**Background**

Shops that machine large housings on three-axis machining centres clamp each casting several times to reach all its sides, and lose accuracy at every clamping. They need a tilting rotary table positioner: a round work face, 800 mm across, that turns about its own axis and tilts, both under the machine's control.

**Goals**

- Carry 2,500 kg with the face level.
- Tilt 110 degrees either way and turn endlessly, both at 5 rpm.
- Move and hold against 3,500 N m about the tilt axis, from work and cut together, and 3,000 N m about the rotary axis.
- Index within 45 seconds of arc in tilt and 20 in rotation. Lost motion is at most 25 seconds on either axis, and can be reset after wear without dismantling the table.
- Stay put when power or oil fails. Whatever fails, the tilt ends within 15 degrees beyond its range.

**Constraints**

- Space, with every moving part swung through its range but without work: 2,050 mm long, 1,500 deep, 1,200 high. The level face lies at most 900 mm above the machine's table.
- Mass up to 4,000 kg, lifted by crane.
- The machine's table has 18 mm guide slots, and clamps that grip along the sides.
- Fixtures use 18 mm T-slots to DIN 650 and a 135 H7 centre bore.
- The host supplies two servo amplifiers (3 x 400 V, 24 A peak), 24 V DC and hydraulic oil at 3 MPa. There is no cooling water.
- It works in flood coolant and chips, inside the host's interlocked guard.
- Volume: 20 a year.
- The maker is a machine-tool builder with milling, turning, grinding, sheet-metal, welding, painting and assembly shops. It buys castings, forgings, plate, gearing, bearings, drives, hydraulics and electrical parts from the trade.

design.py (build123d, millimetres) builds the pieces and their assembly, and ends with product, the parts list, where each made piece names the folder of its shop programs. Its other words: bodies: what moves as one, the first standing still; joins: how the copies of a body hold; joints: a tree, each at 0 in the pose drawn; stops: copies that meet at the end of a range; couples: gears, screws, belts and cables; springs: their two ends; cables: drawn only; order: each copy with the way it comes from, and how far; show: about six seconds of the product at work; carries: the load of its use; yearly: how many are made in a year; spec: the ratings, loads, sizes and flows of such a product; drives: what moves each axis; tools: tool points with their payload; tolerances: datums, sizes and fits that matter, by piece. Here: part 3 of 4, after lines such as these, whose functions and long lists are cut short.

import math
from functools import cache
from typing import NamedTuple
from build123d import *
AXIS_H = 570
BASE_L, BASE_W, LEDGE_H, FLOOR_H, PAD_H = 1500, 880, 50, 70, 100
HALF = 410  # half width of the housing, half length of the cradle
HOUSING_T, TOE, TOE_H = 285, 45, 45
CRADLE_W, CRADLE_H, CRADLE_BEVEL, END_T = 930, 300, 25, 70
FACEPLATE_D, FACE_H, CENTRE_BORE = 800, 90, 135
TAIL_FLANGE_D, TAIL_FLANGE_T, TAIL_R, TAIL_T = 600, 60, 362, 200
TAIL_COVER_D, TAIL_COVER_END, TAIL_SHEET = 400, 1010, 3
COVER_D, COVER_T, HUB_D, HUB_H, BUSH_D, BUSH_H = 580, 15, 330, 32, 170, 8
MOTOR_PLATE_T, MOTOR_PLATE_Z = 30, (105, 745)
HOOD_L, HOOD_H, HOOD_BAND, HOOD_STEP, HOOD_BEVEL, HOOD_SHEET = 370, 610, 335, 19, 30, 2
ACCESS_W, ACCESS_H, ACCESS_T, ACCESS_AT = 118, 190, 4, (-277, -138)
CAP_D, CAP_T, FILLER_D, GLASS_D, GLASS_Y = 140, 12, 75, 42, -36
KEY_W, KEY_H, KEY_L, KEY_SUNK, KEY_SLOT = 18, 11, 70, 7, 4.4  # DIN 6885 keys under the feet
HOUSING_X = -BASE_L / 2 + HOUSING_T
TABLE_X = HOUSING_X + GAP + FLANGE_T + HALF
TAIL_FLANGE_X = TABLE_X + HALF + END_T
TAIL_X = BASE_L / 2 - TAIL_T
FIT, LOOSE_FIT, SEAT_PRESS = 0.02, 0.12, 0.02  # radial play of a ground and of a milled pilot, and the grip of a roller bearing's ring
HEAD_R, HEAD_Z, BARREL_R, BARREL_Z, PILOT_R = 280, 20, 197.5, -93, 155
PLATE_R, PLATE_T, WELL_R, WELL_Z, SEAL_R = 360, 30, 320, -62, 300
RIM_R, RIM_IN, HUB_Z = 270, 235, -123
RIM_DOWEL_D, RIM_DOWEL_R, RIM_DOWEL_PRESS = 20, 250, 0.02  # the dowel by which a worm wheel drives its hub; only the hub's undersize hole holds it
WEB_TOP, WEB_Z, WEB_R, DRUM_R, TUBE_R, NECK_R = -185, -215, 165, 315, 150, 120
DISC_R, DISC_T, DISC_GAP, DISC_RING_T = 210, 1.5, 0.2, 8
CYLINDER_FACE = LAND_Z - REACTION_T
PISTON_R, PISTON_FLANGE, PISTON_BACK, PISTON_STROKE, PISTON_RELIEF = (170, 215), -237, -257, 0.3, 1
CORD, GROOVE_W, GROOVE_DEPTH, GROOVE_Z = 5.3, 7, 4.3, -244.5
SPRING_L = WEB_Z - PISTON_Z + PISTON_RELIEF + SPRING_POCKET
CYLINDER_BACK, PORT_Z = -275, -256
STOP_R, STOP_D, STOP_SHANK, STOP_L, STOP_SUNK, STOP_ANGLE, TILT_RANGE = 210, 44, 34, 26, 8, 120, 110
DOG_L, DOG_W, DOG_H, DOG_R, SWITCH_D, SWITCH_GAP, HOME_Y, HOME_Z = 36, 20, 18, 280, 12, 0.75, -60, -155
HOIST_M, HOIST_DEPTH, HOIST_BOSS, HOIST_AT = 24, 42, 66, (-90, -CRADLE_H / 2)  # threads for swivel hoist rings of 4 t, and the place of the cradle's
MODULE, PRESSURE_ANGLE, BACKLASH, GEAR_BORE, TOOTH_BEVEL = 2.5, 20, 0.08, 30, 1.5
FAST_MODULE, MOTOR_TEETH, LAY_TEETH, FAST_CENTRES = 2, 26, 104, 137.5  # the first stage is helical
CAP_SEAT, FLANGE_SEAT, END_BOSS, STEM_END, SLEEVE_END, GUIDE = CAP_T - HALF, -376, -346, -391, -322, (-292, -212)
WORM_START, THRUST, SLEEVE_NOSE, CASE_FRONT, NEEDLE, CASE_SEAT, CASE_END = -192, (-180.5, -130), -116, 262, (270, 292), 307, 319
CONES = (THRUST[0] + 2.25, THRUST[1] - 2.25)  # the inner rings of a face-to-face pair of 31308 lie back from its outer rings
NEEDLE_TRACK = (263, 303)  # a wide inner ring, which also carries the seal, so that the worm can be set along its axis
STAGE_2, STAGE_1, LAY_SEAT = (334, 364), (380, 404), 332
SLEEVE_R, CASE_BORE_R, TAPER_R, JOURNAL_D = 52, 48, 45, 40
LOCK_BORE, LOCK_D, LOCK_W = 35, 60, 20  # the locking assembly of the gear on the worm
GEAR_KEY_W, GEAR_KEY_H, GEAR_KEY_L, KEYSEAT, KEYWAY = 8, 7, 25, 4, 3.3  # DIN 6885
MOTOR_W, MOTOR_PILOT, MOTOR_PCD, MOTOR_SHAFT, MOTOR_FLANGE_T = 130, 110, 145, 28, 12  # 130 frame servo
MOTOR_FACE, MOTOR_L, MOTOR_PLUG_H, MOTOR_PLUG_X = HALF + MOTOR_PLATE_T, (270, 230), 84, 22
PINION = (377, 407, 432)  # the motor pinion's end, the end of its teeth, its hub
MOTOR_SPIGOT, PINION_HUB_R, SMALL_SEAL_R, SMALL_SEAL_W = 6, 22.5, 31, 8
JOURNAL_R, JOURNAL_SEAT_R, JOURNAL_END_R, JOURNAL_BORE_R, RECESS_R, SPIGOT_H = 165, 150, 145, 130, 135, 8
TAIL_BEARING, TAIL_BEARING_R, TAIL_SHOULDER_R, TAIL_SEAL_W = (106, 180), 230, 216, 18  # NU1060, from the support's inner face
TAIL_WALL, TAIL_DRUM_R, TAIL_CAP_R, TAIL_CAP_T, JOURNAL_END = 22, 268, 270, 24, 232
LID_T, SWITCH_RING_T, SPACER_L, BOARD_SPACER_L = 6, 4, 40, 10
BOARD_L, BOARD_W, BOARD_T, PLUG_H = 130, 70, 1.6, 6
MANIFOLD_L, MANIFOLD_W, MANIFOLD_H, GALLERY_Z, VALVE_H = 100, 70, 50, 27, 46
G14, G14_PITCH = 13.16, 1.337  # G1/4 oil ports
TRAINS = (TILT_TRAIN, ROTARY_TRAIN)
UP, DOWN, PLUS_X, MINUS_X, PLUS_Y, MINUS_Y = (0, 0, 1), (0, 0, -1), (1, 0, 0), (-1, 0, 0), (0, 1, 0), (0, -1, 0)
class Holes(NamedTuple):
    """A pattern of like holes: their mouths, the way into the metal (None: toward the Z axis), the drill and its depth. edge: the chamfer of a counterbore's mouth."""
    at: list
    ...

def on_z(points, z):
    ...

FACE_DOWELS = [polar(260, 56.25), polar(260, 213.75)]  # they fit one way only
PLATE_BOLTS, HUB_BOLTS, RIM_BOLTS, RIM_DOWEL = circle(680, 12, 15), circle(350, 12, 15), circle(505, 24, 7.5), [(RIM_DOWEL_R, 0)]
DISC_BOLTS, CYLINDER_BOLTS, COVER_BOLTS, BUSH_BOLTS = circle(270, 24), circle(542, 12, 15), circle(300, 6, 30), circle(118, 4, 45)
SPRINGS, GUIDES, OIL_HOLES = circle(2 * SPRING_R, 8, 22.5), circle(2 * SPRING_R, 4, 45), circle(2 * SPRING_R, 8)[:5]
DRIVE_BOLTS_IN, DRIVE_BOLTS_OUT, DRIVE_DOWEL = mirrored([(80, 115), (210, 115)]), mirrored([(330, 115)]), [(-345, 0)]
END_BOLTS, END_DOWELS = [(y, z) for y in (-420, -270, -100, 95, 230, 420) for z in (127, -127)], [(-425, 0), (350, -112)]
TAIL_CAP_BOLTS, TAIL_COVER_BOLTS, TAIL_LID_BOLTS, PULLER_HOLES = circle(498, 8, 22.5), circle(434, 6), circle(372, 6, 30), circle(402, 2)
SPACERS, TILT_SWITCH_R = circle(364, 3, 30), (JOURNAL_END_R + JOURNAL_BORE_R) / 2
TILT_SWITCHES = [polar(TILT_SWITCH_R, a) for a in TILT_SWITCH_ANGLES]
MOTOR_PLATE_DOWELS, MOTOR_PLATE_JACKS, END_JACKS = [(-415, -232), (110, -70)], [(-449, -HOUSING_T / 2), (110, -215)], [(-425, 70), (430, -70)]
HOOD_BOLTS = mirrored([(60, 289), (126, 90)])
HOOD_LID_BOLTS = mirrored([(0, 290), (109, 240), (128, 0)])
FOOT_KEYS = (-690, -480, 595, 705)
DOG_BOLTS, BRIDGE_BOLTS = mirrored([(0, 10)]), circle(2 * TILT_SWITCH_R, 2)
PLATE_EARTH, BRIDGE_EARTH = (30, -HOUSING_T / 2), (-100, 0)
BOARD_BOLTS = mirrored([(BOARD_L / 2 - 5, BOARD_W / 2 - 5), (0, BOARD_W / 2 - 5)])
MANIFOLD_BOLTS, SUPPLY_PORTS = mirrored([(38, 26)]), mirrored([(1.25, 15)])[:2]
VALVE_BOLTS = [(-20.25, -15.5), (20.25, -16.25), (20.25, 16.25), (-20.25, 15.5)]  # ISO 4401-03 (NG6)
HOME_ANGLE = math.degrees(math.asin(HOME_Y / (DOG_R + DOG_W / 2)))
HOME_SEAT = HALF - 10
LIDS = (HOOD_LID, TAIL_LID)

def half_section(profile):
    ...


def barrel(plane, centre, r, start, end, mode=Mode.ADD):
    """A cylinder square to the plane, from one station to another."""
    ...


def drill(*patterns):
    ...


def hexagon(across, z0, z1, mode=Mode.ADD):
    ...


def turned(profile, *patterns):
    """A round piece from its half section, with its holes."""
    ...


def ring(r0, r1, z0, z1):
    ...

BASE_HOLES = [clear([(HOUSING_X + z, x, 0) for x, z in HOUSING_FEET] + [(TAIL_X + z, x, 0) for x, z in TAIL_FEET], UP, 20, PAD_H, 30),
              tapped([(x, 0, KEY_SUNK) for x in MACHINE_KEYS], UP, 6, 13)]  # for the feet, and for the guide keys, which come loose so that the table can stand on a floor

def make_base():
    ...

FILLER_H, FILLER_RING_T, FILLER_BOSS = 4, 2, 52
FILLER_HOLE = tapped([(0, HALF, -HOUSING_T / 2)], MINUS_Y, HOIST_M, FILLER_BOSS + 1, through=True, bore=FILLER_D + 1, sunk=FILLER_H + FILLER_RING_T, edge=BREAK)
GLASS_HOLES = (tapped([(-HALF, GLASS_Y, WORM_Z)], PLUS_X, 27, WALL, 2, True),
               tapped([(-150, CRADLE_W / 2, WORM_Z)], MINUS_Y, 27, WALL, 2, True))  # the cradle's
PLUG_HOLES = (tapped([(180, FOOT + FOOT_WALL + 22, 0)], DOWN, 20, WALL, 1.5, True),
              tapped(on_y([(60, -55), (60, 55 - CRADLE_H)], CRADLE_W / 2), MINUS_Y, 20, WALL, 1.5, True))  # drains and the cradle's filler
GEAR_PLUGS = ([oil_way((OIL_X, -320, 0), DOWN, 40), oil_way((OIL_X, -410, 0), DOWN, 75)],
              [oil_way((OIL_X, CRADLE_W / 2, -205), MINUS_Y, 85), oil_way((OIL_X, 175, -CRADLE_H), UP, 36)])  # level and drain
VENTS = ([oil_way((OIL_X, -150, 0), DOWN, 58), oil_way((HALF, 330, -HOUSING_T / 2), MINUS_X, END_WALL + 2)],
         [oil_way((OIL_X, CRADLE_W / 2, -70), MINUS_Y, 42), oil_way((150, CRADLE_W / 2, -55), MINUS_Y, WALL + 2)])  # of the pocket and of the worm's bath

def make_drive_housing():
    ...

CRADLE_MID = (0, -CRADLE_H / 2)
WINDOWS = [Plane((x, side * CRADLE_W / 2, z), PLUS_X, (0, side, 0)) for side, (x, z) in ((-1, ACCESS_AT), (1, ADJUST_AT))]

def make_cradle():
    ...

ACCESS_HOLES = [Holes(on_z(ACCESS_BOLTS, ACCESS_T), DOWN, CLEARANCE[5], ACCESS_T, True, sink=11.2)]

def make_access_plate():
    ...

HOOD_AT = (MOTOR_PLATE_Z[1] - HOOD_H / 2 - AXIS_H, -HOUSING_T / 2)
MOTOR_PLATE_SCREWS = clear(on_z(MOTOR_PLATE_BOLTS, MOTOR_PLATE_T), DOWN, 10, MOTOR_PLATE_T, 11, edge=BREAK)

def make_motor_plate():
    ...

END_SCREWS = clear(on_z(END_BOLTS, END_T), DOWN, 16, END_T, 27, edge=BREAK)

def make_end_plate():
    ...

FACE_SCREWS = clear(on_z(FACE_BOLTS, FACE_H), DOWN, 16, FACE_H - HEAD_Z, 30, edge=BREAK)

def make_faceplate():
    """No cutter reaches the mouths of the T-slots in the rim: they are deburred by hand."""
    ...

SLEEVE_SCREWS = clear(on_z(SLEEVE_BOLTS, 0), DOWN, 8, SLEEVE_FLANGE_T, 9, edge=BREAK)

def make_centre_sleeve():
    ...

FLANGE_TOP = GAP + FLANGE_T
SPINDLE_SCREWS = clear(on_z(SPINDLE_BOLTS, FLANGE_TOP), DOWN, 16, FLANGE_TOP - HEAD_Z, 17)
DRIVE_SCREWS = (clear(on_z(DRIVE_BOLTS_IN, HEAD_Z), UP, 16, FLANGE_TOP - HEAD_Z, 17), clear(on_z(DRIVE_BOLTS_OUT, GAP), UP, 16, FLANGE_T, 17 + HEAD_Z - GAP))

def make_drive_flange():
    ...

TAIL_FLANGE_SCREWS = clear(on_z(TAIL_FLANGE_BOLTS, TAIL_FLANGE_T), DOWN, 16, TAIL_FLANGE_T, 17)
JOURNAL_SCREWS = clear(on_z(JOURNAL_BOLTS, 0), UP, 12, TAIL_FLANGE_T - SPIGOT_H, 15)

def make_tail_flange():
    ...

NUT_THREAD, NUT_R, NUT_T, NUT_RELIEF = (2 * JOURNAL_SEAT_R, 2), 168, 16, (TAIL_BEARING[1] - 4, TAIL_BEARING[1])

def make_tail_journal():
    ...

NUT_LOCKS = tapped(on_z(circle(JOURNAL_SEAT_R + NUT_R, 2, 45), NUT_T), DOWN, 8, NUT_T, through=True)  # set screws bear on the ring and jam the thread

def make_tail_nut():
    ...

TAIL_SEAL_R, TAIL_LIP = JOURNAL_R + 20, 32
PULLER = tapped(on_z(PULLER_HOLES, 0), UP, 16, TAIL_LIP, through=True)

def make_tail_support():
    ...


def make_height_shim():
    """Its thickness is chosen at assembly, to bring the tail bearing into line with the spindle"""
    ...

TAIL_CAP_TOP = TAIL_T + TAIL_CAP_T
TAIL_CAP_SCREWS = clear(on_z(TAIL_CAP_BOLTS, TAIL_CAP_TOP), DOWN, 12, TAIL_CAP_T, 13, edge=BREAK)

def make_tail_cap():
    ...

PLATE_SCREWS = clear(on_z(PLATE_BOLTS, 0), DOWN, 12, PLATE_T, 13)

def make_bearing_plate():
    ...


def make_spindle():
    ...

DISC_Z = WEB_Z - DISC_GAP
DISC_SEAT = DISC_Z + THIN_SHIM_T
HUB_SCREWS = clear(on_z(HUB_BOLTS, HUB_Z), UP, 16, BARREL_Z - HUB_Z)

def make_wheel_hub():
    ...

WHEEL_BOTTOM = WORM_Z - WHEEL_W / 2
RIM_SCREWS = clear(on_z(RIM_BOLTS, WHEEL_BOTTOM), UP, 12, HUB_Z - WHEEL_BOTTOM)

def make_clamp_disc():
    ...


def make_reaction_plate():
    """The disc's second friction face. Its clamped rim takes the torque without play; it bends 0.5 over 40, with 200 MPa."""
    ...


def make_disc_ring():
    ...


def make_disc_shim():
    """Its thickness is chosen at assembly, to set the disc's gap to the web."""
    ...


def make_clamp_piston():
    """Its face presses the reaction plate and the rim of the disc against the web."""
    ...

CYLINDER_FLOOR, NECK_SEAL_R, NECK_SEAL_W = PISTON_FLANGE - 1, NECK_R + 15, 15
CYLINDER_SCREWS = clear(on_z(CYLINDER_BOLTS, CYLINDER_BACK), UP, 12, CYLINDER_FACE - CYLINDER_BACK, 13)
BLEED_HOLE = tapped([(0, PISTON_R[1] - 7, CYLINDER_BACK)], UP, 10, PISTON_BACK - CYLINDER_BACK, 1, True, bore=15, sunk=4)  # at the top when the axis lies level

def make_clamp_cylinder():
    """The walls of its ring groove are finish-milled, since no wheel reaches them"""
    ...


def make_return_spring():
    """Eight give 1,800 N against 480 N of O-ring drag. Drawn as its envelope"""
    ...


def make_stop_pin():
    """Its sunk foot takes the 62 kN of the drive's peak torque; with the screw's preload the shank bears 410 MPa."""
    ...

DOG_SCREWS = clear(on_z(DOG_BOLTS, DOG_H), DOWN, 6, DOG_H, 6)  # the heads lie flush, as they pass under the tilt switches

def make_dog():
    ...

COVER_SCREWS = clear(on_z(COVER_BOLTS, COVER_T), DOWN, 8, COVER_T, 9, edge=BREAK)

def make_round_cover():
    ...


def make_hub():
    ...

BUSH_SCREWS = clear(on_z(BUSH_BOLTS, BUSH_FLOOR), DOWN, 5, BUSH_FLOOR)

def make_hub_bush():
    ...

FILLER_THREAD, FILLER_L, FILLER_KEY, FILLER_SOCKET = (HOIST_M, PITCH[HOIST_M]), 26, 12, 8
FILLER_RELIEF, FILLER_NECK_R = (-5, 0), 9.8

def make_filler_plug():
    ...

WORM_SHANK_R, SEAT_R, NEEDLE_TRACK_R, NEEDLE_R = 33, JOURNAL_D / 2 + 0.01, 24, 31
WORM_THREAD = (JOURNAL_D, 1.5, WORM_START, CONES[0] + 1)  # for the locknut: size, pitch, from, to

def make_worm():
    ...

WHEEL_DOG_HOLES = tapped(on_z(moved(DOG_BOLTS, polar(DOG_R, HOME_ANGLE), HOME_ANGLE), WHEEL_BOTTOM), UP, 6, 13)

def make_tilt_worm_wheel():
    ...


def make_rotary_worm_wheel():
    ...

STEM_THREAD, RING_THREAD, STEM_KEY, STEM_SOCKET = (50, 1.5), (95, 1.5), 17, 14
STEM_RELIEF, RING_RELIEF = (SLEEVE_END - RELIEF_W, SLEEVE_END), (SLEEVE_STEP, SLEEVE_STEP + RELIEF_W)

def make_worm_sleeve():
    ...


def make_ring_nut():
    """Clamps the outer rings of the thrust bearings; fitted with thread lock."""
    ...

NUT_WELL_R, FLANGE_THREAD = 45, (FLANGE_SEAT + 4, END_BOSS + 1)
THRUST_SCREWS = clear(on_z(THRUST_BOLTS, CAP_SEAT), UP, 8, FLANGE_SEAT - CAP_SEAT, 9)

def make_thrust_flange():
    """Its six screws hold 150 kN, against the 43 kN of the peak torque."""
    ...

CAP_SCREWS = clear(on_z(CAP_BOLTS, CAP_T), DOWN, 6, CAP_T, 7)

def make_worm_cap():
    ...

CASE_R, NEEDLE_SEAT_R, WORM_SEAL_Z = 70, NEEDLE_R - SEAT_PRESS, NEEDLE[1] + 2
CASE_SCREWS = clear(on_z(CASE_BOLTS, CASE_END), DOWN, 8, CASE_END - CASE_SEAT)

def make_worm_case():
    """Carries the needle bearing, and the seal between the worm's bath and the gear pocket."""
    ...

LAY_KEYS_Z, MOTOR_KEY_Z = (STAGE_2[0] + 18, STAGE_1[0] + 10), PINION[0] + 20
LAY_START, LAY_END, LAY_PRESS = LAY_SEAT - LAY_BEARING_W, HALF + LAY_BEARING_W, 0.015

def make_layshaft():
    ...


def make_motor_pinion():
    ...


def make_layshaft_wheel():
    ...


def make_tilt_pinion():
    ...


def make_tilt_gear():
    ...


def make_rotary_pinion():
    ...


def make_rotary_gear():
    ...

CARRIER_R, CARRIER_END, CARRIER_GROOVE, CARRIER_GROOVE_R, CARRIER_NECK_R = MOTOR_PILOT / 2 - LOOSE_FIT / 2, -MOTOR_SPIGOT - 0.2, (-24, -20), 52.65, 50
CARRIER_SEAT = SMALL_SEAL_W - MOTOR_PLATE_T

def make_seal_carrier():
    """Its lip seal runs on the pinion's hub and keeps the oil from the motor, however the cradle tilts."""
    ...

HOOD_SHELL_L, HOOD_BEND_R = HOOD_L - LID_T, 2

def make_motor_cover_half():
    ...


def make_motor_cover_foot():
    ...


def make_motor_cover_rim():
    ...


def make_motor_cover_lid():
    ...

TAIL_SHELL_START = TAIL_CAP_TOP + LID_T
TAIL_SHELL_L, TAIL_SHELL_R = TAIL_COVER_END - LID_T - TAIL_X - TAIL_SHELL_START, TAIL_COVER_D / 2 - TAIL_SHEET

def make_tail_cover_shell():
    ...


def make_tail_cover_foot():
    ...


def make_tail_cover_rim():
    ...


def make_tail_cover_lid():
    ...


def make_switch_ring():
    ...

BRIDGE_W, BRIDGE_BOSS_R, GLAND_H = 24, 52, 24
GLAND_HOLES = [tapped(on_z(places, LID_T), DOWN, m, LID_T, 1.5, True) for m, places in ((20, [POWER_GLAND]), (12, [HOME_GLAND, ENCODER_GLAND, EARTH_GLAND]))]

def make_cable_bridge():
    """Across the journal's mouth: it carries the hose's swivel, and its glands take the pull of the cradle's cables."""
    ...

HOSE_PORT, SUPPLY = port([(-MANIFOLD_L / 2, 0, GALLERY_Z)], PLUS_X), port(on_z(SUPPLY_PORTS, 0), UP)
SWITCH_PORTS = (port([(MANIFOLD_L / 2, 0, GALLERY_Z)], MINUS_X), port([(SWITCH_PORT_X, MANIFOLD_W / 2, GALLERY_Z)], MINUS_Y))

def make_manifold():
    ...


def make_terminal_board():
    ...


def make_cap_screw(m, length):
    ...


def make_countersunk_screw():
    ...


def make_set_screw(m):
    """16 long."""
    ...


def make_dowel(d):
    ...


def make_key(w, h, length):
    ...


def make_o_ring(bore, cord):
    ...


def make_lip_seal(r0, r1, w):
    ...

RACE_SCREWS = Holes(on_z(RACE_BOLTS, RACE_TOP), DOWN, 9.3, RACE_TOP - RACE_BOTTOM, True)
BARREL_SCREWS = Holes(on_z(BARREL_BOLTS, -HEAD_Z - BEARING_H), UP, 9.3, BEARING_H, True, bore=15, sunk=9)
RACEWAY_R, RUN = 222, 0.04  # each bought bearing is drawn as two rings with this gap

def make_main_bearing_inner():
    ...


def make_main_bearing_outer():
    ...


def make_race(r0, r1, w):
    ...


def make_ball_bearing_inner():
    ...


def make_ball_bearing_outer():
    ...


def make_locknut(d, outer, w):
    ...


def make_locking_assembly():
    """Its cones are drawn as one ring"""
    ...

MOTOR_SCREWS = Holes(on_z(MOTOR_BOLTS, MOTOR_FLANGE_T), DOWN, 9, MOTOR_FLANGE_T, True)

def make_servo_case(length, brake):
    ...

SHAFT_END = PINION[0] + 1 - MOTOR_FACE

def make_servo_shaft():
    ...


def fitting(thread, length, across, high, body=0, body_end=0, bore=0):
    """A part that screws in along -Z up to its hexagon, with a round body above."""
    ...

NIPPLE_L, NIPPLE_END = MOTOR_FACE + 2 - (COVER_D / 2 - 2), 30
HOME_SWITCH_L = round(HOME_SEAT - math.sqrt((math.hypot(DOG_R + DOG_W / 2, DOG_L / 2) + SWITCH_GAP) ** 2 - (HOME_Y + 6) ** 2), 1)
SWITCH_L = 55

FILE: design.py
def make_long_nipple():
    with BuildPart() as nipple:
        revolve(half_section([(3, -11), (G14 / 2, -11), (G14 / 2, 0), (8.5, 0), (8.5, NIPPLE_L), (6, NIPPLE_L), (6, NIPPLE_L + NIPPLE_END), (3, NIPPLE_L + NIPPLE_END)]), Axis.Z)
        hexagon(19, NIPPLE_L, NIPPLE_L + 12)
        barrel(Plane.XY, (0, 0), 3, 0, NIPPLE_L + NIPPLE_END, Mode.SUBTRACT)
    return nipple.part


SWIVEL_R, SWIVEL_L, SWIVEL_NIPPLE = 9, 46, 22


def make_swivel_rotor():
    with BuildPart() as rotor:
        add(fitting(20, 8, 27, 8, 2 * SWIVEL_R, SWIVEL_L - 10))
        barrel(Plane.XY, (0, 0), 6, -NIPPLE_END, 0)
        barrel(Plane.XY, (0, 0), 3, -NIPPLE_END, SWIVEL_L, Mode.SUBTRACT)
    return rotor.part


def make_swivel_body():
    floor = SWIVEL_L - 10 + RUN
    return turned([(SWIVEL_R + RUN, 9), (16, 9, 1), (16, SWIVEL_L, 2), (6, SWIVEL_L), (6, SWIVEL_L + SWIVEL_NIPPLE), (3, SWIVEL_L + SWIVEL_NIPPLE), (3, floor), (SWIVEL_R + RUN, floor)])


def make_sight_glass():
    return turned([(10, -14), (13.5, -14), (13.5, 0), (GLASS_D / 2, 0), (GLASS_D / 2, 6, 2), (12, 6), (12, 0), (10, 0)])


def make_oil_plug(d, length, head, high):
    with BuildPart() as plug:
        revolve(half_section([(0, -length), (d / 2, -length, 1), (d / 2, 0), (head / 2, 0), (head / 2, high, 0.5), (0, high)]), Axis.Z)
        hexagon(d / 2, -high, high, Mode.SUBTRACT)
    return plug.part


def make_spacer(m, across, length, stud):
    with BuildPart() as spacer:
        add(fitting(m, stud, across, length))
        barrel(Plane.XY, (0, 0), m / 2, length - 2.5 * m, length, Mode.SUBTRACT)
    return spacer.part


def make_thin_nut():
    with BuildPart() as nut:
        hexagon(18, 0, 6)
        barrel(Plane.XY, (0, 0), 6, 0, 6, Mode.SUBTRACT)
    return nut.part


VALVE_SCREWS = Holes(on_z(VALVE_BOLTS, VALVE_H), DOWN, 5.5, VALVE_H, True, bore=9.5, sunk=4)
COIL_X, VALVE_PLUG_H = 70, 80


def make_solenoid_valve():
    with BuildPart() as valve:
        Box(66, 46, VALVE_H, align=(Align.CENTER, Align.CENTER, Align.MIN))
        barrel(Plane.YZ, (0, VALVE_H / 2 + 1), 22, 33, COIL_X + 30)
        with Locations((COIL_X, 0, VALVE_H - 5)):
            Box(28, 28, VALVE_PLUG_H - VALVE_H + 5, align=(Align.CENTER, Align.CENTER, Align.MIN))
        drill(VALVE_SCREWS)
    return valve.part


def make_receptacle():
    with BuildPart() as socket:
        add(fitting(20, 14, 26, 5, 23, 26))
        barrel(Plane.XY, (0, 0), 9.5, 10, 26, Mode.SUBTRACT)
        with Locations((0, 9.5, 18)):
            Box(2, 2, 16)  # its key
    return socket.part


LUG_L, LUG_T, LUG_R = 16, 0.7, 2.4


def make_ring_terminal():
    with BuildPart() as terminal:
        with BuildSketch():
            Circle(5.5)
            Rectangle(LUG_L, 4, align=(Align.MIN, Align.CENTER))
            Circle(3.25, mode=Mode.SUBTRACT)
        extrude(amount=LUG_T)
        barrel(Plane.YZ, (0, LUG_R + 0.2), LUG_R, LUG_L - 6, LUG_L)
    return terminal.part


# ---------------------------------------------------------------- where things sit
def along_x(x):
    return Location(Plane((x, 0, AXIS_H), PLUS_Y, PLUS_X))


def shaft(centre, station=0, angle=0):
    """A frame in a rotary unit, with Z along the worm."""
    return Location(Plane((station, *centre), PLUS_Y, PLUS_X)) * Rot(0, 0, angle)


def up(z):
    return Pos(0, 0, z)


def down(z):
    return Pos(0, 0, z) * Rot(180, 0, 0)


def meshed(a, count_a, angle_a, b, count_b):
    """The angle at which gear b meshes with gear a."""
    way = math.degrees(math.atan2(b[1] - a[1], b[0] - a[0]))
    return way + 180 - 180 / count_b - (angle_a - way) * count_a / count_b


def shafts(unit, t):
    worm = 180 if t.worm[0] > 0 else 0
    lay = meshed(t.worm, t.gear, worm, t.lay, t.pinion)
    return unit * shaft(t.worm, 0, worm), unit * shaft(t.lay, 0, lay), unit * shaft(t.motor, 0, meshed(t.lay, LAY_TEETH, lay, t.motor, MOTOR_TEETH))


def keyed(r, z):
    return Location(Plane((r - KEYSEAT, 0, z), UP, PLUS_X))


UNITS = TILT, ROTARY = along_x(HOUSING_X), Pos(TABLE_X, 0, AXIS_H + CRADLE_H / 2)
WORMS, LAYSHAFTS, ROTORS = zip(*(shafts(unit, t) for unit, t in zip(UNITS, TRAINS)))
CASES = [unit * shaft(t.worm) for unit, t in zip(UNITS, TRAINS)]
CAPS = [case * down(CAP_SEAT) for case in CASES]
JAM_NUTS = [CASES[0] * down(FLANGE_THREAD[0]), CASES[1] * up(FLANGE_THREAD[1])]  # each on the side where it is reached
MOTORS = [unit * shaft(t.motor, MOTOR_FACE, angle) for unit, t, angle in zip(UNITS, TRAINS, (-90, 0))]
COVERS = [unit * down(CYLINDER_BACK) for unit in UNITS]
DISC_RINGS = [unit * down(DISC_Z - DISC_T) for unit in UNITS]
NIPPLES = [unit * shaft((0, PORT_Z), COVER_D / 2 - 2) for unit in UNITS]
HUB_PLACE, SLEEVE_PLACE, STOP_PLACE = COVERS[0] * up(COVER_T), ROTARY * up(FACE_H), TILT * Pos(0, STOP_R) * down(HUB_Z)
MOTOR_PLATE, END_PLATE = TILT * shaft((0, 0), HALF), ROTARY * shaft(CRADLE_MID, HALF)
TAIL_FLANGE_PLACE, TAIL = along_x(TAIL_FLANGE_X), along_x(TAIL_X)
ACCESS = [ROTARY * Location(window) * up(-ACCESS_T) for window in WINDOWS]
HOOD = MOTOR_PLATE * Pos(*HOOD_AT, MOTOR_PLATE_T) * Rot(0, 0, -90)
LID_PLACES = [HOOD * up(HOOD_L) * Rot(0, 180, 0), along_x(TAIL_COVER_END) * Rot(0, 180, 0)]  # Z points into the cover
MANIFOLDS = [place * Pos(*lid.manifold, LID_T) * Rot(0, 0, lid.turn) for place, lid in zip(LID_PLACES, LIDS)]
VALVES = [place * up(MANIFOLD_H) for place in MANIFOLDS]
BOARDS = [place * Pos(*lid.board, LID_T + BOARD_SPACER_L) for place, lid in zip(LID_PLACES, LIDS)]
DOGS = [TAIL * Pos(*TILT_SWITCHES[0], JOURNAL_END) * Rot(0, 0, 90), ROTARY * Rot(0, 0, HOME_ANGLE) * Pos(DOG_R, 0) * down(WHEEL_BOTTOM)]
SWITCH_RING = TAIL * up(TAIL_CAP_TOP + SPACER_L)
SWITCHES = [TAIL * Pos(*p, JOURNAL_END + DOG_H + SWITCH_GAP) for p in TILT_SWITCHES]
BRIDGE = TAIL * up(JOURNAL_END)
SWIVEL = BRIDGE * up(LID_T)
EARTHS = [MOTOR_PLATE * Pos(*PLATE_EARTH, MOTOR_PLATE_T), BRIDGE * Pos(*BRIDGE_EARTH) * down(0)]
SOCKETS = [[place * Pos(*lid.receptacles[k]) * down(0) for place, lid in zip(LID_PLACES, LIDS)] for k in range(3)]
HOME_SWITCH = ROTARY * shaft((HOME_Y, HOME_Z), HOME_SEAT)


def seated(frames, *patterns):
    return [frame * seat for frame in frames for holes in patterns for seat in holes.seats()]


def standing(frames, points, z):
    return [frame * Pos(*p, z) for frame in frames for p in points]


# Cap screws, class 12.9: size, length and places. Where both axes have them, the tilt axis's come first.
SCREWS = {
    "Foot screw": (20, 100, seated([Location()], BASE_HOLES[0])),
    "Outer race screw": (8, 35, seated(UNITS, RACE_SCREWS)),
    "Inner race screw": (8, 70, seated(UNITS, BARREL_SCREWS)),
    "Bearing plate screw": (12, 35, seated(UNITS, PLATE_SCREWS)),
    "Wheel hub screw": (16, 55, seated(UNITS, HUB_SCREWS)),
    "Wheel screw": (12, 45, seated(UNITS, RIM_SCREWS)),
    "Clamp disc screw": (10, 25, standing(DISC_RINGS, DISC_BOLTS, DISC_RING_T)),
    "Cylinder screw": (12, 70, seated(UNITS, CYLINDER_SCREWS)),
    "Cover screw": (8, 20, seated(COVERS, COVER_SCREWS)),
    "Worm case screw": (8, 25, seated(CASES, CASE_SCREWS)),
    "Thrust flange screw": (8, 30, seated(CASES, THRUST_SCREWS)),
    "Worm cap screw": (6, 16, seated(CAPS, CAP_SCREWS)),
    "Motor screw": (8, 25, seated(MOTORS, MOTOR_SCREWS)),
    "Thread-locked pinion screw": (8, 20, [rotor * down(PINION[0] - 4) for rotor in ROTORS]),
    "Dog screw": (6, 20, seated(DOGS, DOG_SCREWS)),
    "Stop screw": (16, 55, [STOP_PLACE * up(STOP_L)]),
    "Bush screw": (5, 20, seated([HUB_PLACE], BUSH_SCREWS)),
    "Motor plate screw": (10, 35, seated([MOTOR_PLATE], MOTOR_PLATE_SCREWS)),
    "Faceplate screw": (16, 65, seated([ROTARY], FACE_SCREWS)),
    "Centre sleeve screw": (8, 20, seated([SLEEVE_PLACE], SLEEVE_SCREWS)),
    "Spindle screw": (16, 45, seated([TILT], SPINDLE_SCREWS)),
    "Drive flange screw": (16, 45, seated([TILT], *DRIVE_SCREWS)),
    "End plate screw": (16, 65, seated([END_PLATE], END_SCREWS)),
    "Tail flange screw": (16, 65, seated([TAIL_FLANGE_PLACE], TAIL_FLANGE_SCREWS)),
    "Journal screw": (12, 55, seated([TAIL_FLANGE_PLACE], JOURNAL_SCREWS)),
    "Tail cap screw": (12, 30, seated([TAIL], TAIL_CAP_SCREWS)),
    "Bridge screw": (5, 16, standing([BRIDGE], BRIDGE_BOLTS, LID_T)),
    "Earth stud": (6, 12, [earth * up(2 * LUG_T) for earth in EARTHS]),
    "Switch ring screw": (6, 16, standing([SWITCH_RING], SPACERS, SWITCH_RING_T)),
    "Motor cover screw": (6, 16, standing([HOOD], HOOD_BOLTS, LID_T)),
    "Tail cover screw": (6, 16, standing([TAIL], TAIL_COVER_BOLTS, TAIL_SHELL_START)),
    "Motor lid screw": (6, 12, standing([HOOD], HOOD_LID_BOLTS, HOOD_L)),
    "Tail lid screw": (6, 12, standing([TAIL], TAIL_LID_BOLTS, TAIL_COVER_END - TAIL_X)),
    "Manifold screw": (6, 16, standing([place * down(-LID_T) for place in MANIFOLDS], MANIFOLD_BOLTS, 0)),
    "Valve screw": (5, 50, seated(VALVES, VALVE_SCREWS)),
    "Board screw": (3, 6, standing(BOARDS, BOARD_BOLTS, BOARD_T)),
}


def copies(piece, places):
    return [place * piece for place in places]


def screws(name):
    m, length, places = SCREWS[name]
    return copies(make_cap_screw(m, length), places)


if __name__ == "__main__":
    needles = [worm * up(NEEDLE[0]) for worm in WORMS]
    tapers = [worm * up(THRUST[0]) for worm in WORMS]
    lay_bearings = [lay * up(z) for lay in LAYSHAFTS for z in (LAY_START, HALF)]
    gear_keys = [place for lay, rotor in zip(LAYSHAFTS, ROTORS) for place in (*(lay * keyed(GEAR_BORE / 2, z) for z in LAY_KEYS_Z), rotor * keyed(MOTOR_SHAFT / 2, MOTOR_KEY_Z))]
    plate_dowels = (standing([MOTOR_PLATE], MOTOR_PLATE_DOWELS, -21) + standing([END_PLATE], END_DOWELS, -21) + standing([TILT], DRIVE_DOWEL, FLANGE_TOP - 19))
    glasses = [unit * holes.seats()[0] for unit, holes in zip(UNITS, GLASS_HOLES)]
    gear_plugs, vents = ([unit * holes.seats()[0] for unit, ways in zip(UNITS, kind) for holes, _ in ways] for kind in (GEAR_PLUGS, VENTS))
    round_cover, servo_shaft = make_round_cover(), make_servo_shaft()
    assembly = Compound(children=[
        Location() * make_base(),  # Base-1
        *copies(make_key(KEY_W, KEY_H, KEY_L), [Pos(x, 0, PAD_H - KEY_SUNK) for x in FOOT_KEYS]),  # Foot key
        TILT * make_drive_housing(),  # Drive housing-1
        ROTARY * make_cradle(),  # Cradle-1
        TAIL * make_tail_support(),  # Tail support-1
        *copies(make_height_shim(), [Pos(TAIL_X + TAIL_T / 2, 0, PAD_H) * Rot(0, 0, angle) for angle in (0, 180)]),  # Height shim
        ROTARY * make_faceplate(),  # Faceplate-1
        SLEEVE_PLACE * make_centre_sleeve(),  # Centre sleeve-1
        TILT * make_drive_flange(),  # Drive flange-1
        END_PLATE * make_end_plate(),  # End plate-1
        TAIL_FLANGE_PLACE * make_tail_flange(),  # Tail flange-1
        TAIL * make_tail_journal(),  # Tail journal-1
        TAIL * up(TAIL_BEARING[1]) * make_tail_nut(),  # Tail nut-1
        TAIL * make_tail_cap(),  # Tail cap-1
        MOTOR_PLATE * make_motor_plate(),  # Motor plate-1
        *copies(make_access_plate(), ACCESS),  # Access plate
        COVERS[0] * round_cover,  # Outer cover-1
        COVERS[1] * round_cover,  # Bottom cover-1
        HUB_PLACE * make_hub(),  # Hub-1
        HUB_PLACE * make_hub_bush(),  # Hub bush-1

        TILT * FILLER_HOLE.seats()[0] * up(FILLER_RING_T) * make_filler_plug(),  # Filler plug-1
        TILT * FILLER_HOLE.seats()[0] * turned(ring(HOIST_M / 2 + 0.15, HOIST_M / 2 + 2.5, 0, FILLER_RING_T)),  # Filler sealing ring-1
        *copies(make_bearing_plate(), UNITS),  # Bearing plate
        *copies(make_spindle(), UNITS),  # Spindle
        *copies(make_wheel_hub(), UNITS),  # Wheel hub
        TILT * make_tilt_worm_wheel(),  # Tilt worm wheel-1
        ROTARY * make_rotary_worm_wheel(),  # Rotary worm wheel-1
        *copies(make_clamp_disc(), [unit * down(DISC_Z) for unit in UNITS]),  # Clamp disc
        *copies(make_disc_shim(), [unit * down(DISC_SEAT) for unit in UNITS]),  # Disc shim
        *copies(make_disc_ring(), DISC_RINGS),  # Disc ring
        *copies(make_reaction_plate(), [unit * up(CYLINDER_FACE) for unit in UNITS]),  # Reaction plate
        *copies(make_clamp_piston(), UNITS),  # Clamp piston
        *copies(make_clamp_cylinder(), UNITS),  # Clamp cylinder
        *copies(make_return_spring(), standing(UNITS, SPRINGS, WEB_Z - SPRING_L)),  # Return spring
        STOP_PLACE * make_stop_pin(),  # Stop pin-1
        *copies(make_dog(), DOGS),  # Dog
        *copies(make_worm(), WORMS),  # Worm
        *copies(make_worm_sleeve(), CASES),  # Worm sleeve
        *copies(make_worm_cap(), CAPS),  # Worm cap
        *copies(make_worm_case(), CASES),  # Worm case
        *copies(make_ring_nut(), CASES),  # Ring nut
        *copies(make_thrust_flange(), CASES),  # Thrust flange
        *copies(make_seal_carrier(), MOTORS),  # Seal carrier
        *copies(make_layshaft(), LAYSHAFTS),  # Layshaft
        *copies(make_layshaft_wheel(), LAYSHAFTS),  # Layshaft wheel
        *copies(make_motor_pinion(), ROTORS),  # Motor pinion
        LAYSHAFTS[0] * make_tilt_pinion(),  # Tilt pinion-1
        WORMS[0] * make_tilt_gear(),  # Tilt gear-1
        LAYSHAFTS[1] * make_rotary_pinion(),  # Rotary pinion-1
        WORMS[1] * make_rotary_gear(),  # Rotary gear-1
        *copies(make_motor_cover_half(), [HOOD, HOOD * Rot(0, 0, 180)]),  # Motor cover half
        HOOD * make_motor_cover_foot(),  # Motor cover foot-1
        HOOD * up(HOOD_SHELL_L - LID_T) * make_motor_cover_rim(),  # Motor cover rim-1
        LID_PLACES[0] * make_motor_cover_lid(),  # Motor cover lid-1
        TAIL * up(TAIL_SHELL_START) * Rot(0, 0, -90) * make_tail_cover_shell(),  # Tail cover shell-1
        TAIL * up(TAIL_CAP_TOP) * make_tail_cover_foot(),  # Tail cover foot-1
        TAIL * up(TAIL_SHELL_START + TAIL_SHELL_L - LID_T) * make_tail_cover_rim(),  # Tail cover rim-1
        LID_PLACES[1] * make_tail_cover_lid(),  # Tail cover lid-1
        SWITCH_RING * make_switch_ring(),  # Switch ring-1
        BRIDGE * make_cable_bridge(),  # Cable bridge-1
        *copies(make_manifold(), MANIFOLDS),  # Manifold
        *copies(make_terminal_board(), BOARDS),  # Terminal board
        MOTORS[0] * make_servo_case(MOTOR_L[0], True),  # Tilt motor-1
        ROTORS[0] * up(MOTOR_FACE) * servo_shaft,  # Tilt motor shaft-1
        MOTORS[1] * make_servo_case(MOTOR_L[1], False),  # Rotary motor-1
        ROTORS[1] * up(MOTOR_FACE) * servo_shaft,  # Rotary motor shaft-1
        *copies(make_main_bearing_inner(), UNITS),  # Main bearing inner ring
        *copies(make_main_bearing_outer(), UNITS),  # Main bearing outer ring
        TAIL * up(TAIL_BEARING[0]) * make_race(JOURNAL_SEAT_R, 170, TAIL_BEARING[1] - TAIL_BEARING[0]),  # Tail bearing inner ring-1
        TAIL * up(TAIL_BEARING[0]) * make_race(170 + RUN, TAIL_BEARING_R, TAIL_BEARING[1] - TAIL_BEARING[0]),  # Tail bearing outer ring-1
        *copies(make_race(JOURNAL_D / 2, NEEDLE_TRACK_R, NEEDLE_TRACK[1] - NEEDLE_TRACK[0]), [worm * up(NEEDLE_TRACK[0]) for worm in WORMS]),  # Needle bearing inner ring
        *copies(make_race(NEEDLE_TRACK_R + RUN, NEEDLE_R, NEEDLE[1] - NEEDLE[0]), needles),  # Needle bearing outer ring
        *copies(make_race(JOURNAL_D / 2, 33, CONES[1] - CONES[0]), [worm * up(CONES[0]) for worm in WORMS]),  # Taper bearing inner ring
        *copies(make_race(33 + RUN, TAPER_R, THRUST[1] - THRUST[0]), tapers),  # Taper bearing outer ring
        *copies(make_ball_bearing_inner(), lay_bearings),  # Layshaft bearing inner ring
        *copies(make_ball_bearing_outer(), lay_bearings),  # Layshaft bearing outer ring
        *copies(make_locknut(JOURNAL_D, 58, 9), [worm * down(CONES[0]) for worm in WORMS]),  # Bearing locknut
        *copies(make_locknut(STEM_THREAD[0], 75, 13), JAM_NUTS),  # Jam nut
        *copies(make_locking_assembly(), [worm * up(STAGE_2[1] - LOCK_W) for worm in WORMS]),  # Locking assembly
        *copies(make_key(GEAR_KEY_W, GEAR_KEY_H, GEAR_KEY_L), gear_keys),  # Gear key
        *copies(make_race(4.5, 20, 4), [rotor * up(PINION[0] - 4) for rotor in ROTORS]),  # Pinion washer
        *copies(make_lip_seal(HEAD_R - FIT, SEAL_R, HEAD_Z), [unit * down(0) for unit in UNITS]),  # Spindle seal
        *copies(make_lip_seal(NECK_R, NECK_SEAL_R, NECK_SEAL_W), [unit * up(CYLINDER_BACK + 20 - NECK_SEAL_W) for unit in UNITS]),  # Neck seal
        TAIL * up(2) * make_lip_seal(JOURNAL_R - FIT, TAIL_SEAL_R, TAIL_SEAL_W),  # Tail inner seal-1
        TAIL * down(TAIL_CAP_TOP) * make_lip_seal(JOURNAL_END_R, JOURNAL_END_R + 20, TAIL_SEAL_W),  # Tail outer seal-1
        *copies(make_o_ring(420, CORD), [unit * up(GROOVE_Z) for unit in UNITS]),  # Piston outer seal
        *copies(make_o_ring(340, CORD), [unit * up(GROOVE_Z) for unit in UNITS]),  # Piston inner seal
        *copies(make_lip_seal(NEEDLE_TRACK_R, SMALL_SEAL_R, SMALL_SEAL_W), [case * down(WORM_SEAL_Z + SMALL_SEAL_W) for case in CASES]),  # Worm seal
        *copies(make_lip_seal(PINION_HUB_R, SMALL_SEAL_R, SMALL_SEAL_W), [motor * down(CARRIER_SEAT) for motor in MOTORS]),  # Pinion seal
        *copies(make_o_ring(105, 3), [motor * up(sum(CARRIER_GROOVE) / 2) for motor in MOTORS]),  # Motor seal
        STOP_PLACE * up(2) * make_race(STOP_SHANK / 2 - 0.5, STOP_D / 2, STOP_L - 4),  # Stop buffer-1
        *copies(make_dowel(20), standing(UNITS, FACE_DOWELS, HEAD_Z - 21)),  # Spindle dowel
        *copies(make_dowel(16), plate_dowels),  # Plate dowel
        *copies(make_dowel(16), standing(UNITS, GUIDES, CYLINDER_FLOOR - 21)),  # Guide pin
        *copies(make_dowel(RIM_DOWEL_D), standing(UNITS, RIM_DOWEL, WHEEL_BOTTOM + 4)),  # Wheel dowel
        *copies(make_sight_glass(), glasses),  # Sight glass
        *copies(turned(ring(0, 12, 0, 4)), glasses),  # Sight glass window
        *copies(make_oil_plug(20, 14, 25, 4), [unit * seat for unit, holes in zip(UNITS, PLUG_HOLES) for seat in holes.seats()]),  # Oil plug
        *copies(make_oil_plug(10, 8, 14, 3), seated(UNITS, BLEED_HOLE)),  # Bleed plug
        *copies(make_oil_plug(12, 12, 17, 3), gear_plugs),  # Gear oil plug
        *copies(make_oil_plug(12, 12, 17, 3), [place * Pos(*lid.drain) * down(0) for place, lid in zip(LID_PLACES, LIDS)]),  # Leak-off plug
        *copies(fitting(12, 8, 17, 7), vents),  # Oil vent
        SWIVEL * make_swivel_rotor(),  # Hose swivel rotor-1
        SWIVEL * make_swivel_body(),  # Hose swivel body-1
        *copies(make_set_screw(16), [place * up(-1) for place in seated([TAIL], PULLER)]),  # Puller hole plug
        *copies(make_set_screw(8), seated([TAIL * up(TAIL_BEARING[1])], NUT_LOCKS)),  # Tail nut lock screw
        *copies(make_long_nipple(), NIPPLES),  # Clamp nipple
        *copies(fitting(G14, 11, 19, 8, 12, NIPPLE_END, 6), seated(MANIFOLDS, HOSE_PORT, SUPPLY)),  # Hose nipple
        *copies(make_solenoid_valve(), VALVES),  # Solenoid valve
        *copies(fitting(G14, 11, 24, 14, 22, 50), seated(MANIFOLDS, *SWITCH_PORTS)),  # Pressure switch
        *copies(turned(ring(0, SWITCH_D / 2, 0, SWITCH_L)), SWITCHES),  # Tilt switch
        *copies(make_thin_nut(), [SWITCH_RING * Pos(*p, z) for z in (-6, SWITCH_RING_T) for p in TILT_SWITCHES]),  # Switch nut
        HOME_SWITCH * fitting(12, HOME_SWITCH_L, 17, 8, 12, 25),  # Rotary home switch-1
        *copies(make_spacer(6, 10, SPACER_L, 10), standing([TAIL], SPACERS, TAIL_CAP_TOP)),  # Switch ring spacer
        *copies(make_spacer(3, 5.5, BOARD_SPACER_L, 5), standing(BOARDS, BOARD_BOLTS, -BOARD_SPACER_L)),  # Board spacer
        *copies(make_receptacle(), SOCKETS[0]),  # Power socket
        *copies(make_receptacle(), SOCKETS[1]),  # Encoder socket
        *copies(make_receptacle(), SOCKETS[2]),  # Signal socket
        *copies(fitting(20, 8, 24, 5, 22, GLAND_H, 12), seated([BRIDGE], GLAND_HOLES[0])),  # Large cable gland
        *copies(fitting(12, 8, 15, 5, 14, GLAND_H, 7), seated([BRIDGE], GLAND_HOLES[1])),  # Small cable gland
        *copies(make_ring_terminal(), EARTHS),  # Earth terminal
        *copies(turned(ring(3.2, 5.5, LUG_T, 2 * LUG_T)), EARTHS),  # Toothed lock washer
        *copies(fitting(12, 8, 17, 7), [place * Pos(*lid.breather) * down(0) for place, lid in zip(LID_PLACES, LIDS)]),  # Breather
        *copies(make_countersunk_screw(), seated(ACCESS, *ACCESS_HOLES)),  # Access plate screw
        *screws("Foot screw"),  # Foot screw
        *screws("Outer race screw"),  # Outer race screw
        *screws("Inner race screw"),  # Inner race screw
        *screws("Bearing plate screw"),  # Bearing plate screw
        *screws("Wheel hub screw"),  # Wheel hub screw
        *screws("Wheel screw"),  # Wheel screw
        *screws("Clamp disc screw"),  # Clamp disc screw
        *screws("Cylinder screw"),  # Cylinder screw
        *screws("Cover screw"),  # Cover screw
        *screws("Worm case screw"),  # Worm case screw
        *screws("Thrust flange screw"),  # Thrust flange screw
        *screws("Worm cap screw"),  # Worm cap screw
        *screws("Motor screw"),  # Motor screw
        *screws("Thread-locked pinion screw"),  # Thread-locked pinion screw
        *screws("Dog screw"),  # Dog screw
        *screws("Stop screw"),  # Stop screw
        *screws("Bush screw"),  # Bush screw
        *screws("Motor plate screw"),  # Motor plate screw
        *screws("Faceplate screw"),  # Faceplate screw
        *screws("Centre sleeve screw"),  # Centre sleeve screw
        *screws("Spindle screw"),  # Spindle screw
        *screws("Drive flange screw"),  # Drive flange screw
        *screws("End plate screw"),  # End plate screw
        *screws("Tail flange screw"),  # Tail flange screw
        *screws("Journal screw"),  # Journal screw
        *screws("Tail cap screw"),  # Tail cap screw
        *screws("Bridge screw"),  # Bridge screw
        *screws("Earth stud"),  # Earth stud
        *screws("Switch ring screw"),  # Switch ring screw
        *screws("Motor cover screw"),  # Motor cover screw
        *screws("Tail cover screw"),  # Tail cover screw
        *screws("Motor lid screw"),  # Motor lid screw
        *screws("Tail lid screw"),  # Tail lid screw
        *screws("Manifold screw"),  # Manifold screw
        *screws("Valve screw"),  # Valve screw
        *screws("Board screw"),  # Board screw
    ])


# ---------------------------------------------------------------- the product
def some(name, first, last):
    return [f"{name}-{k}" for k in range(first, last + 1)]


def share(name, axis, count=1):
    """The copies of a piece that belong to one axis: 0 tilt, 1 rotary."""
    return some(name, axis * count + 1, (axis + 1) * count)


def one(name, axis):
    return f"{name}-{axis + 1}"


def every(name):
    return some(name, 1, len(SCREWS[name][2]))


def half(name, axis):
    return share(name, axis, len(SCREWS[name][2]) // 2)


def point(frame, x=0, y=0, z=0):
    return [round(v, 3) for v in (frame * Pos(x, y, z)).position]


def heading(frame, way):
    return [round(v, 3) for v in (frame * Pos(*way)).position - frame.position]


def put(names, way=UP, travel=60, frame=Location()):
    return {"put": [names] if isinstance(names, str) else names, "from": heading(frame, way), "travel": travel}


def made(name, material, finish, **more):
    return {name: {"folder": name.lower().replace(" ", "_"), "material": material, "finish": finish, **more}}


def bought(what, finish="steel", **more):
    return {"bought": what, "finish": finish, "material": "steel", **more}


def thread(d, pitch, z0, z1, male=True):
    return {"male": male, "d": d, "pitch": pitch, "from": [0, 0, z0], "to": [0, 0, z1]}


def rings(name, what, inner, outer):
    return {f"{name} inner ring": bought(what, grams=inner), f"{name} outer ring": bought(what, grams=outer)}


def seal(what):
    return bought(what, "black rubber", material="rubber FKM")


IRON, DUCTILE, MILD, C45, GEAR_STEEL = "cast iron", "ductile iron", "mild steel S235", "steel C45", "case-hardening steel 16MnCr5"
GREY, DARK, GREEN, TEAL = "#8c979c paint", "#69727a paint", "#a3c49e paint", "#5cbb9c paint"
AXES, OWNERS = ("tilt", "rotary"), ("frame", "cradle")
TITLES, CASTINGS, PLATES = ("Tilt", "Rotary"), ("Drive housing-1", "Cradle-1"), ("Motor plate-1", "End plate-1")
TILT_SERVO = "AC servo motor 15 N m 5 kW 400 V 6000 rpm, 130 flange, with oil seal, absolute encoder, thermal protector and 24 V brake 20 N m"
ROTARY_SERVO = "AC servo motor 15 N m 4.7 kW 400 V 3000 rpm, 130 flange, with oil seal, absolute encoder and thermal protector"
SOCKET_NAMES = ("Power socket", "Encoder socket", "Signal socket")
SHAFT_THREAD = [thread(8, 1.25, SHAFT_END, SHAFT_END + 19, False)]
PORT_THREAD = [thread(G14, G14_PITCH, 0, -11)]
WHEEL = "throated wheel of a matched dual-lead worm set, centre distance 340, module 5, 120 teeth, spun bronze CuSn12Ni"
SWIVEL_NAME = "in-line hydraulic swivel on ball races, DN6, 20 MPa, M20x1.5 bulkhead, with hose nipples"

PIECES = {
    **made("Base", IRON, "#c6b687 paint"), **made("Cradle", IRON, GREEN), **made("Tail support", IRON, DARK),
    **made("Drive housing", IRON, GREY, threads=[{**thread(*FILLER_THREAD, 0, 0, False), "from": (0, HALF - FILLER_HOLE.sunk, -HOUSING_T / 2), "to": (0, HALF - FILLER_BOSS, -HOUSING_T / 2)}]),
    **made("Faceplate", IRON, "#a2b4a0 paint"), **made("Centre sleeve", C45, TEAL), **made("Drive flange", DUCTILE, GREEN), **made("End plate", IRON, "#8bbcc2 paint"),
    **made("Tail flange", DUCTILE, TEAL), **made("Tail cap", IRON, DARK), **made("Motor plate", MILD, GREY),
    **made("Access plate", MILD, GREEN), **made("Hub", MILD, GREY), **made("Hub bush", C45, DARK),
    **made("Filler plug", C45, GREY, threads=[thread(*FILLER_THREAD, FILLER_RELIEF[0], -FILLER_L)]),
    **made("Tail journal", C45, "steel", threads=[thread(*NUT_THREAD, TAIL_BEARING[1], TAIL_BEARING[1] + NUT_T)]),
    **made("Tail nut", C45, "blackened steel", threads=[thread(*NUT_THREAD, 0, NUT_T, False)]),
    "Outer cover": {"folder": "round_cover", "material": MILD, "finish": GREY}, "Bottom cover": {"folder": "round_cover", "material": MILD, "finish": GREEN},
    **made("Bearing plate", IRON, "cast iron"), **made("Spindle", DUCTILE, "steel"), **made("Wheel hub", DUCTILE, "steel"),
    **made("Clamp disc", "spring steel", "steel"), **made("Reaction plate", "spring steel", "steel"),
    **made("Disc ring", MILD, "steel"), **made("Clamp piston", DUCTILE, "steel"), **made("Clamp cylinder", DUCTILE, "steel"),
    **made("Return spring", "spring steel", "steel"), **made("Stop pin", "alloy steel 42CrMo4", "steel"), **made("Dog", C45, "blackened steel"),
    **made("Worm sleeve", C45, "steel", threads=[thread(*STEM_THREAD, STEM_END, STEM_RELIEF[0]), thread(*RING_THREAD, SLEEVE_NOSE, RING_RELIEF[1], False)]),
    **made("Ring nut", C45, "steel", threads=[thread(*RING_THREAD, THRUST[1], SLEEVE_NOSE)]), **made("Thrust flange", C45, "steel", threads=[thread(*STEM_THREAD, *FLANGE_THREAD, False)]),
    **made("Worm cap", C45, "#4f6cb0 paint"), **made("Worm case", C45, "steel"), **made("Seal carrier", C45, "steel"),
    **made("Height shim", "steel DC01", "steel"), **made("Disc shim", "steel DC01", "steel"),
    **{k: v for name in ("Layshaft", "Layshaft wheel", "Motor pinion") for k, v in made(name, "alloy steel 42CrMo4", "steel").items()},
    **{k: v for name in ("Tilt pinion", "Tilt gear", "Rotary pinion", "Rotary gear") for k, v in made(name, GEAR_STEEL, "steel").items()},
    **{k: v for name in ("Motor cover half", "Motor cover foot", "Motor cover rim", "Motor cover lid", "Tail cover shell", "Tail cover foot", "Tail cover rim", "Tail cover lid")
       for k, v in made(name, MILD, GREY).items()},
    **made("Switch ring", MILD, "zinc steel"), **made("Cable bridge", MILD, "zinc steel"),
    **made("Manifold", "aluminium 6061-T6", "aluminium"), **made("Terminal board", "FR4", "green"),
    "Tilt motor": bought(TILT_SERVO, "black paint", grams=18700), "Tilt motor shaft": bought(TILT_SERVO, grams=750, threads=SHAFT_THREAD),
    "Rotary motor": bought(ROTARY_SERVO, "black paint", grams=15700), "Rotary motor shaft": bought(ROTARY_SERVO, grams=750, threads=SHAFT_THREAD),
    "Worm": bought("worm of a matched dual-lead worm set, centre distance 340, module 5, one start, case-hardened to 60 HRC and ground", material=GEAR_STEEL, threads=[thread(*WORM_THREAD)]),
    "Tilt worm wheel": bought(f"{WHEEL}, worm below", "bronze", material="phosphor bronze"),
    "Rotary worm wheel": bought(f"{WHEEL}, worm behind", "bronze", material="phosphor bronze",
                                threads=[{**thread(6, 1, 0, 0, False), "from": (x, y, z), "to": (x, y, z + WHEEL_DOG_HOLES.thread)} for x, y, z in WHEEL_DOG_HOLES.at]),
    **rings("Main bearing", "axial-radial roller bearing YRT395, 395 x 525 x 65", 24000, 9000),
    **rings("Tail bearing", "cylindrical roller bearing NU1060, 300 x 460 x 74", 12000, 32000),
    **rings("Needle bearing", "needle roller bearing RNA4908, 48 x 62 x 22, on inner ring IR 40 x 48 x 40, radial clearance C3", 170, 140),
    **rings("Taper bearing", "matched pair of taper roller bearings 31308, face to face, preloaded, 40 x 90 x 50.5, 46 over the inner rings", 950, 550),
    "Layshaft bearing inner ring": {"bought": "BEARING 6205"}, "Layshaft bearing outer ring": {"bought": "BEARING 6205"},
    "Bearing locknut": bought("locknut KM8 M40x1.5, fitted with thread lock", threads=[thread(JOURNAL_D, 1.5, 0, 9, False)]),
    "Jam nut": bought("slotted round nut DIN 1804 M50x1.5", threads=[thread(*STEM_THREAD, 0, 13, False)]),
    "Locking assembly": bought("keyless shaft clamp, cone locking assembly 35 x 60 x 20, 700 N m", grams=270),
    "Foot key": bought("parallel key DIN 6885 A 18 x 11 x 70"), "Gear key": bought("parallel key DIN 6885 A 8 x 7 x 25"),
    "Pinion washer": bought("shaft end washer 9 x 40 x 4, bedded in liquid gasket"),
    "Spindle seal": seal("radial shaft seal 560 x 600 x 20 FKM"), "Neck seal": seal("radial shaft seal 240 x 270 x 15 FKM"),
    "Tail inner seal": seal("radial shaft seal 330 x 370 x 18 FKM"), "Tail outer seal": seal("radial shaft seal 290 x 330 x 18 FKM"),
    "Piston outer seal": {"bought": "ORING 420x5.3", "material": "rubber NBR"}, "Piston inner seal": {"bought": "ORING 340x5.3", "material": "rubber NBR"},
    "Worm seal": seal("radial shaft seal 48 x 62 x 8 FKM"), "Pinion seal": seal("radial shaft seal 45 x 62 x 8 FKM"),
    "Motor seal": {"bought": "ORING 105x3", "material": "rubber NBR"},
    "Stop buffer": bought("polyurethane buffer tube 33 x 44 x 22", "#c9872c plastic", material="TPU"),
    "Spindle dowel": {"bought": "ISO2338 20x40"}, "Plate dowel": {"bought": "ISO2338 16x40"}, "Guide pin": {"bought": "ISO2338 16x40"}, "Wheel dowel": {"bought": "ISO2338 20x40"},
    "Sight glass": bought("oil sight glass M27x2", "#4a4d38 paint", material="brass", threads=[thread(27, 2, 0, -14)]),
    "Sight glass window": bought("oil sight glass M27x2", "clear", material="glass"),
    "Oil plug": bought("screw plug DIN 908 M20x1.5 with sealing ring", "zinc steel", threads=[thread(20, 1.5, 0, -14)]),
    "Bleed plug": bought("screw plug DIN 908 M10x1 with sealing ring", "zinc steel", threads=[thread(10, 1, 0, -8)]),
    **{name: bought("screw plug DIN 908 M12x1.5 with sealing ring", "zinc steel", threads=[thread(12, 1.5, 0, -12)]) for name in ("Gear oil plug", "Leak-off plug")},
    "Oil vent": bought("oil-tight gearbox membrane vent M12x1.5", "zinc steel", threads=[thread(12, 1.5, 0, -8)]),
    "Hose swivel rotor": bought(SWIVEL_NAME, "zinc steel", grams=110, threads=[thread(20, 1.5, 0, -8)]), "Hose swivel body": bought(SWIVEL_NAME, "zinc steel", grams=170),
    "Filler sealing ring": bought("sealing ring DIN 7603 A 24 x 29 x 2", "copper", material="copper"),
    "Puller hole plug": {"bought": "ISO4026 M16x16"}, "Tail nut lock screw": {"bought": "ISO4026 M8x16"},
    "Clamp nipple": bought("long hydraulic hose nipple G1/4, 154 long", "zinc steel", threads=PORT_THREAD),
    "Hose nipple": bought("hydraulic hose nipple G1/4", "zinc steel", threads=PORT_THREAD),
    "Solenoid valve": bought("solenoid valve NG6 3/2, coil 24 V DC 30 W, with port O-rings", "#2c4f86 paint", grams=1500),
    "Pressure switch": bought("pressure switch G1/4, adjustable from 0.1 to 4 MPa, 24 V", "zinc steel", grams=110, threads=PORT_THREAD),
    "Tilt switch": bought("inductive proximity switch M12x1, range 2 mm, 24 V PNP", "chrome", material="brass", grams=30, threads=[thread(SWITCH_D, 1, 0, SWITCH_L)]),
    "Switch nut": {"bought": "ISO4035 M12x1"},
    "Rotary home switch": bought("oil-tight inductive proximity switch M12x1 x 138, range 4 mm, 24 V PNP", "chrome", grams=90, threads=[thread(12, 1, 0, -HOME_SWITCH_L)]),
    "Switch ring spacer": bought("hexagon spacer M6 x 40, male-female", "zinc steel", threads=[thread(6, 1, 0, -10), thread(6, 1, SPACER_L, SPACER_L - 15, False)]),
    "Board spacer": bought("hexagon spacer M3 x 10, male-female", "brass", material="brass", threads=[thread(3, 0.5, 0, -5), thread(3, 0.5, BOARD_SPACER_L, BOARD_SPACER_L - 7.5, False)]),
    **{name: bought(f"keyed circular connector M23, {what}, IP67, M20x1.5 thread", "chrome", material="brass", grams=70, threads=[thread(20, 1.5, 0, -14)])
       for name, what in zip(SOCKET_NAMES, ("power inlet socket, 5 poles and earth, 630 V 30 A", "encoder socket, 12 poles", "24 V supply and signal socket, 12 poles, 8 A"))},
    "Large cable gland": bought("cable gland M20x1.5, clamps 6 to 12", "chrome", material="brass", threads=[thread(20, 1.5, 0, -8)]),
    "Small cable gland": bought("cable gland M12x1.5, clamps 3 to 7", "chrome", material="brass", threads=[thread(12, 1.5, 0, -8)]),
    "Earth terminal": bought("ring terminal DIN 46234 6-2.5", "zinc steel", material="copper"), "Toothed lock washer": bought("toothed lock washer DIN 6797 A 6.4", "zinc steel"),
    "Breather": bought("membrane vent plug M12x1.5", "black plastic", material="PA6", threads=[thread(12, 1.5, 0, -8)]),
    "Access plate screw": {"bought": "ISO10642 M5x12", "finish": GREEN},
    **{name: {"bought": f"ISO4762 M{m}x{length}", "finish": "blackened steel"} for name, (m, length, _) in SCREWS.items()},
}


def spindle_parts(a):
    """What turns with an axis's spindle."""
    return [*(one(n, a) for n in ("Spindle", "Wheel hub", "Disc shim", "Clamp disc", "Disc ring", "Main bearing inner ring")), f"{TITLES[a]} worm wheel-1",
            *share("Spindle dowel", a, 2), one("Wheel dowel", a), *(c for n in ("Inner race screw", "Wheel hub screw", "Wheel screw", "Clamp disc screw", "Dog screw") for c in half(n, a)), one("Dog", a)]


def fixed_parts(a):
    """What stands still in an axis's casting."""
    return [*(one(n, a) for n in ("Bearing plate", "Main bearing outer ring", "Clamp cylinder", "Reaction plate", "Worm sleeve", "Ring nut", "Thrust flange", "Jam nut", "Worm cap", "Worm case",
                                  "Needle bearing outer ring", "Taper bearing outer ring", "Spindle seal", "Neck seal", "Worm seal", "Seal carrier", "Pinion seal", "Motor seal",
                                  "Sight glass", "Sight glass window", "Clamp nipple", "Bleed plug")), f"{TITLES[a]} motor-1",
            *(c for n, count in (("Layshaft bearing outer ring", 2), ("Guide pin", 4), ("Return spring", 8), ("Gear oil plug", 2), ("Oil vent", 2)) for c in share(n, a, count)),
            *(c for n in ("Outer race screw", "Bearing plate screw", "Cylinder screw", "Cover screw", "Worm case screw", "Thrust flange screw", "Worm cap screw", "Motor screw") for c in half(n, a))]


def train_bodies(a):
    axis, title, keys = AXES[a], TITLES[a], share("Gear key", a, 3)
    return {f"{axis} worm": [*(one(n, a) for n in ("Worm", "Needle bearing inner ring", "Taper bearing inner ring", "Bearing locknut", "Locking assembly")), f"{title} gear-1"],
            f"{axis} layshaft": [one("Layshaft", a), one("Layshaft wheel", a), f"{title} pinion-1", *share("Layshaft bearing inner ring", a, 2), *keys[:2]],
            f"{axis} rotor": [f"{title} motor shaft-1", *(one(n, a) for n in ("Motor pinion", "Pinion washer", "Thread-locked pinion screw")), keys[2]],
            f"{axis} piston": [one(n, a) for n in ("Clamp piston", "Piston outer seal", "Piston inner seal")]}


def train_joints(a):
    axis, owner = AXES[a], OWNERS[a]
    hinges = [{"name": f"{axis} {part}", "type": "hinge", "on": owner, "moves": f"{axis} {part}", "at": point(frames[a], z=z), "axis": heading(frames[a], UP)}
              for part, frames, z in (("worm", WORMS, sum(THRUST) / 2), ("layshaft", LAYSHAFTS, LAY_SEAT - 5), ("rotor", ROTORS, MOTOR_FACE + 20))]
    return hinges + [{"name": f"{axis} clamp", "type": "slide", "on": owner, "moves": f"{axis} piston", "at": point(UNITS[a], z=GROOVE_Z), "axis": heading(UNITS[a], UP),
                      "range": [0, PISTON_STROKE], "holds_by": "load"}]
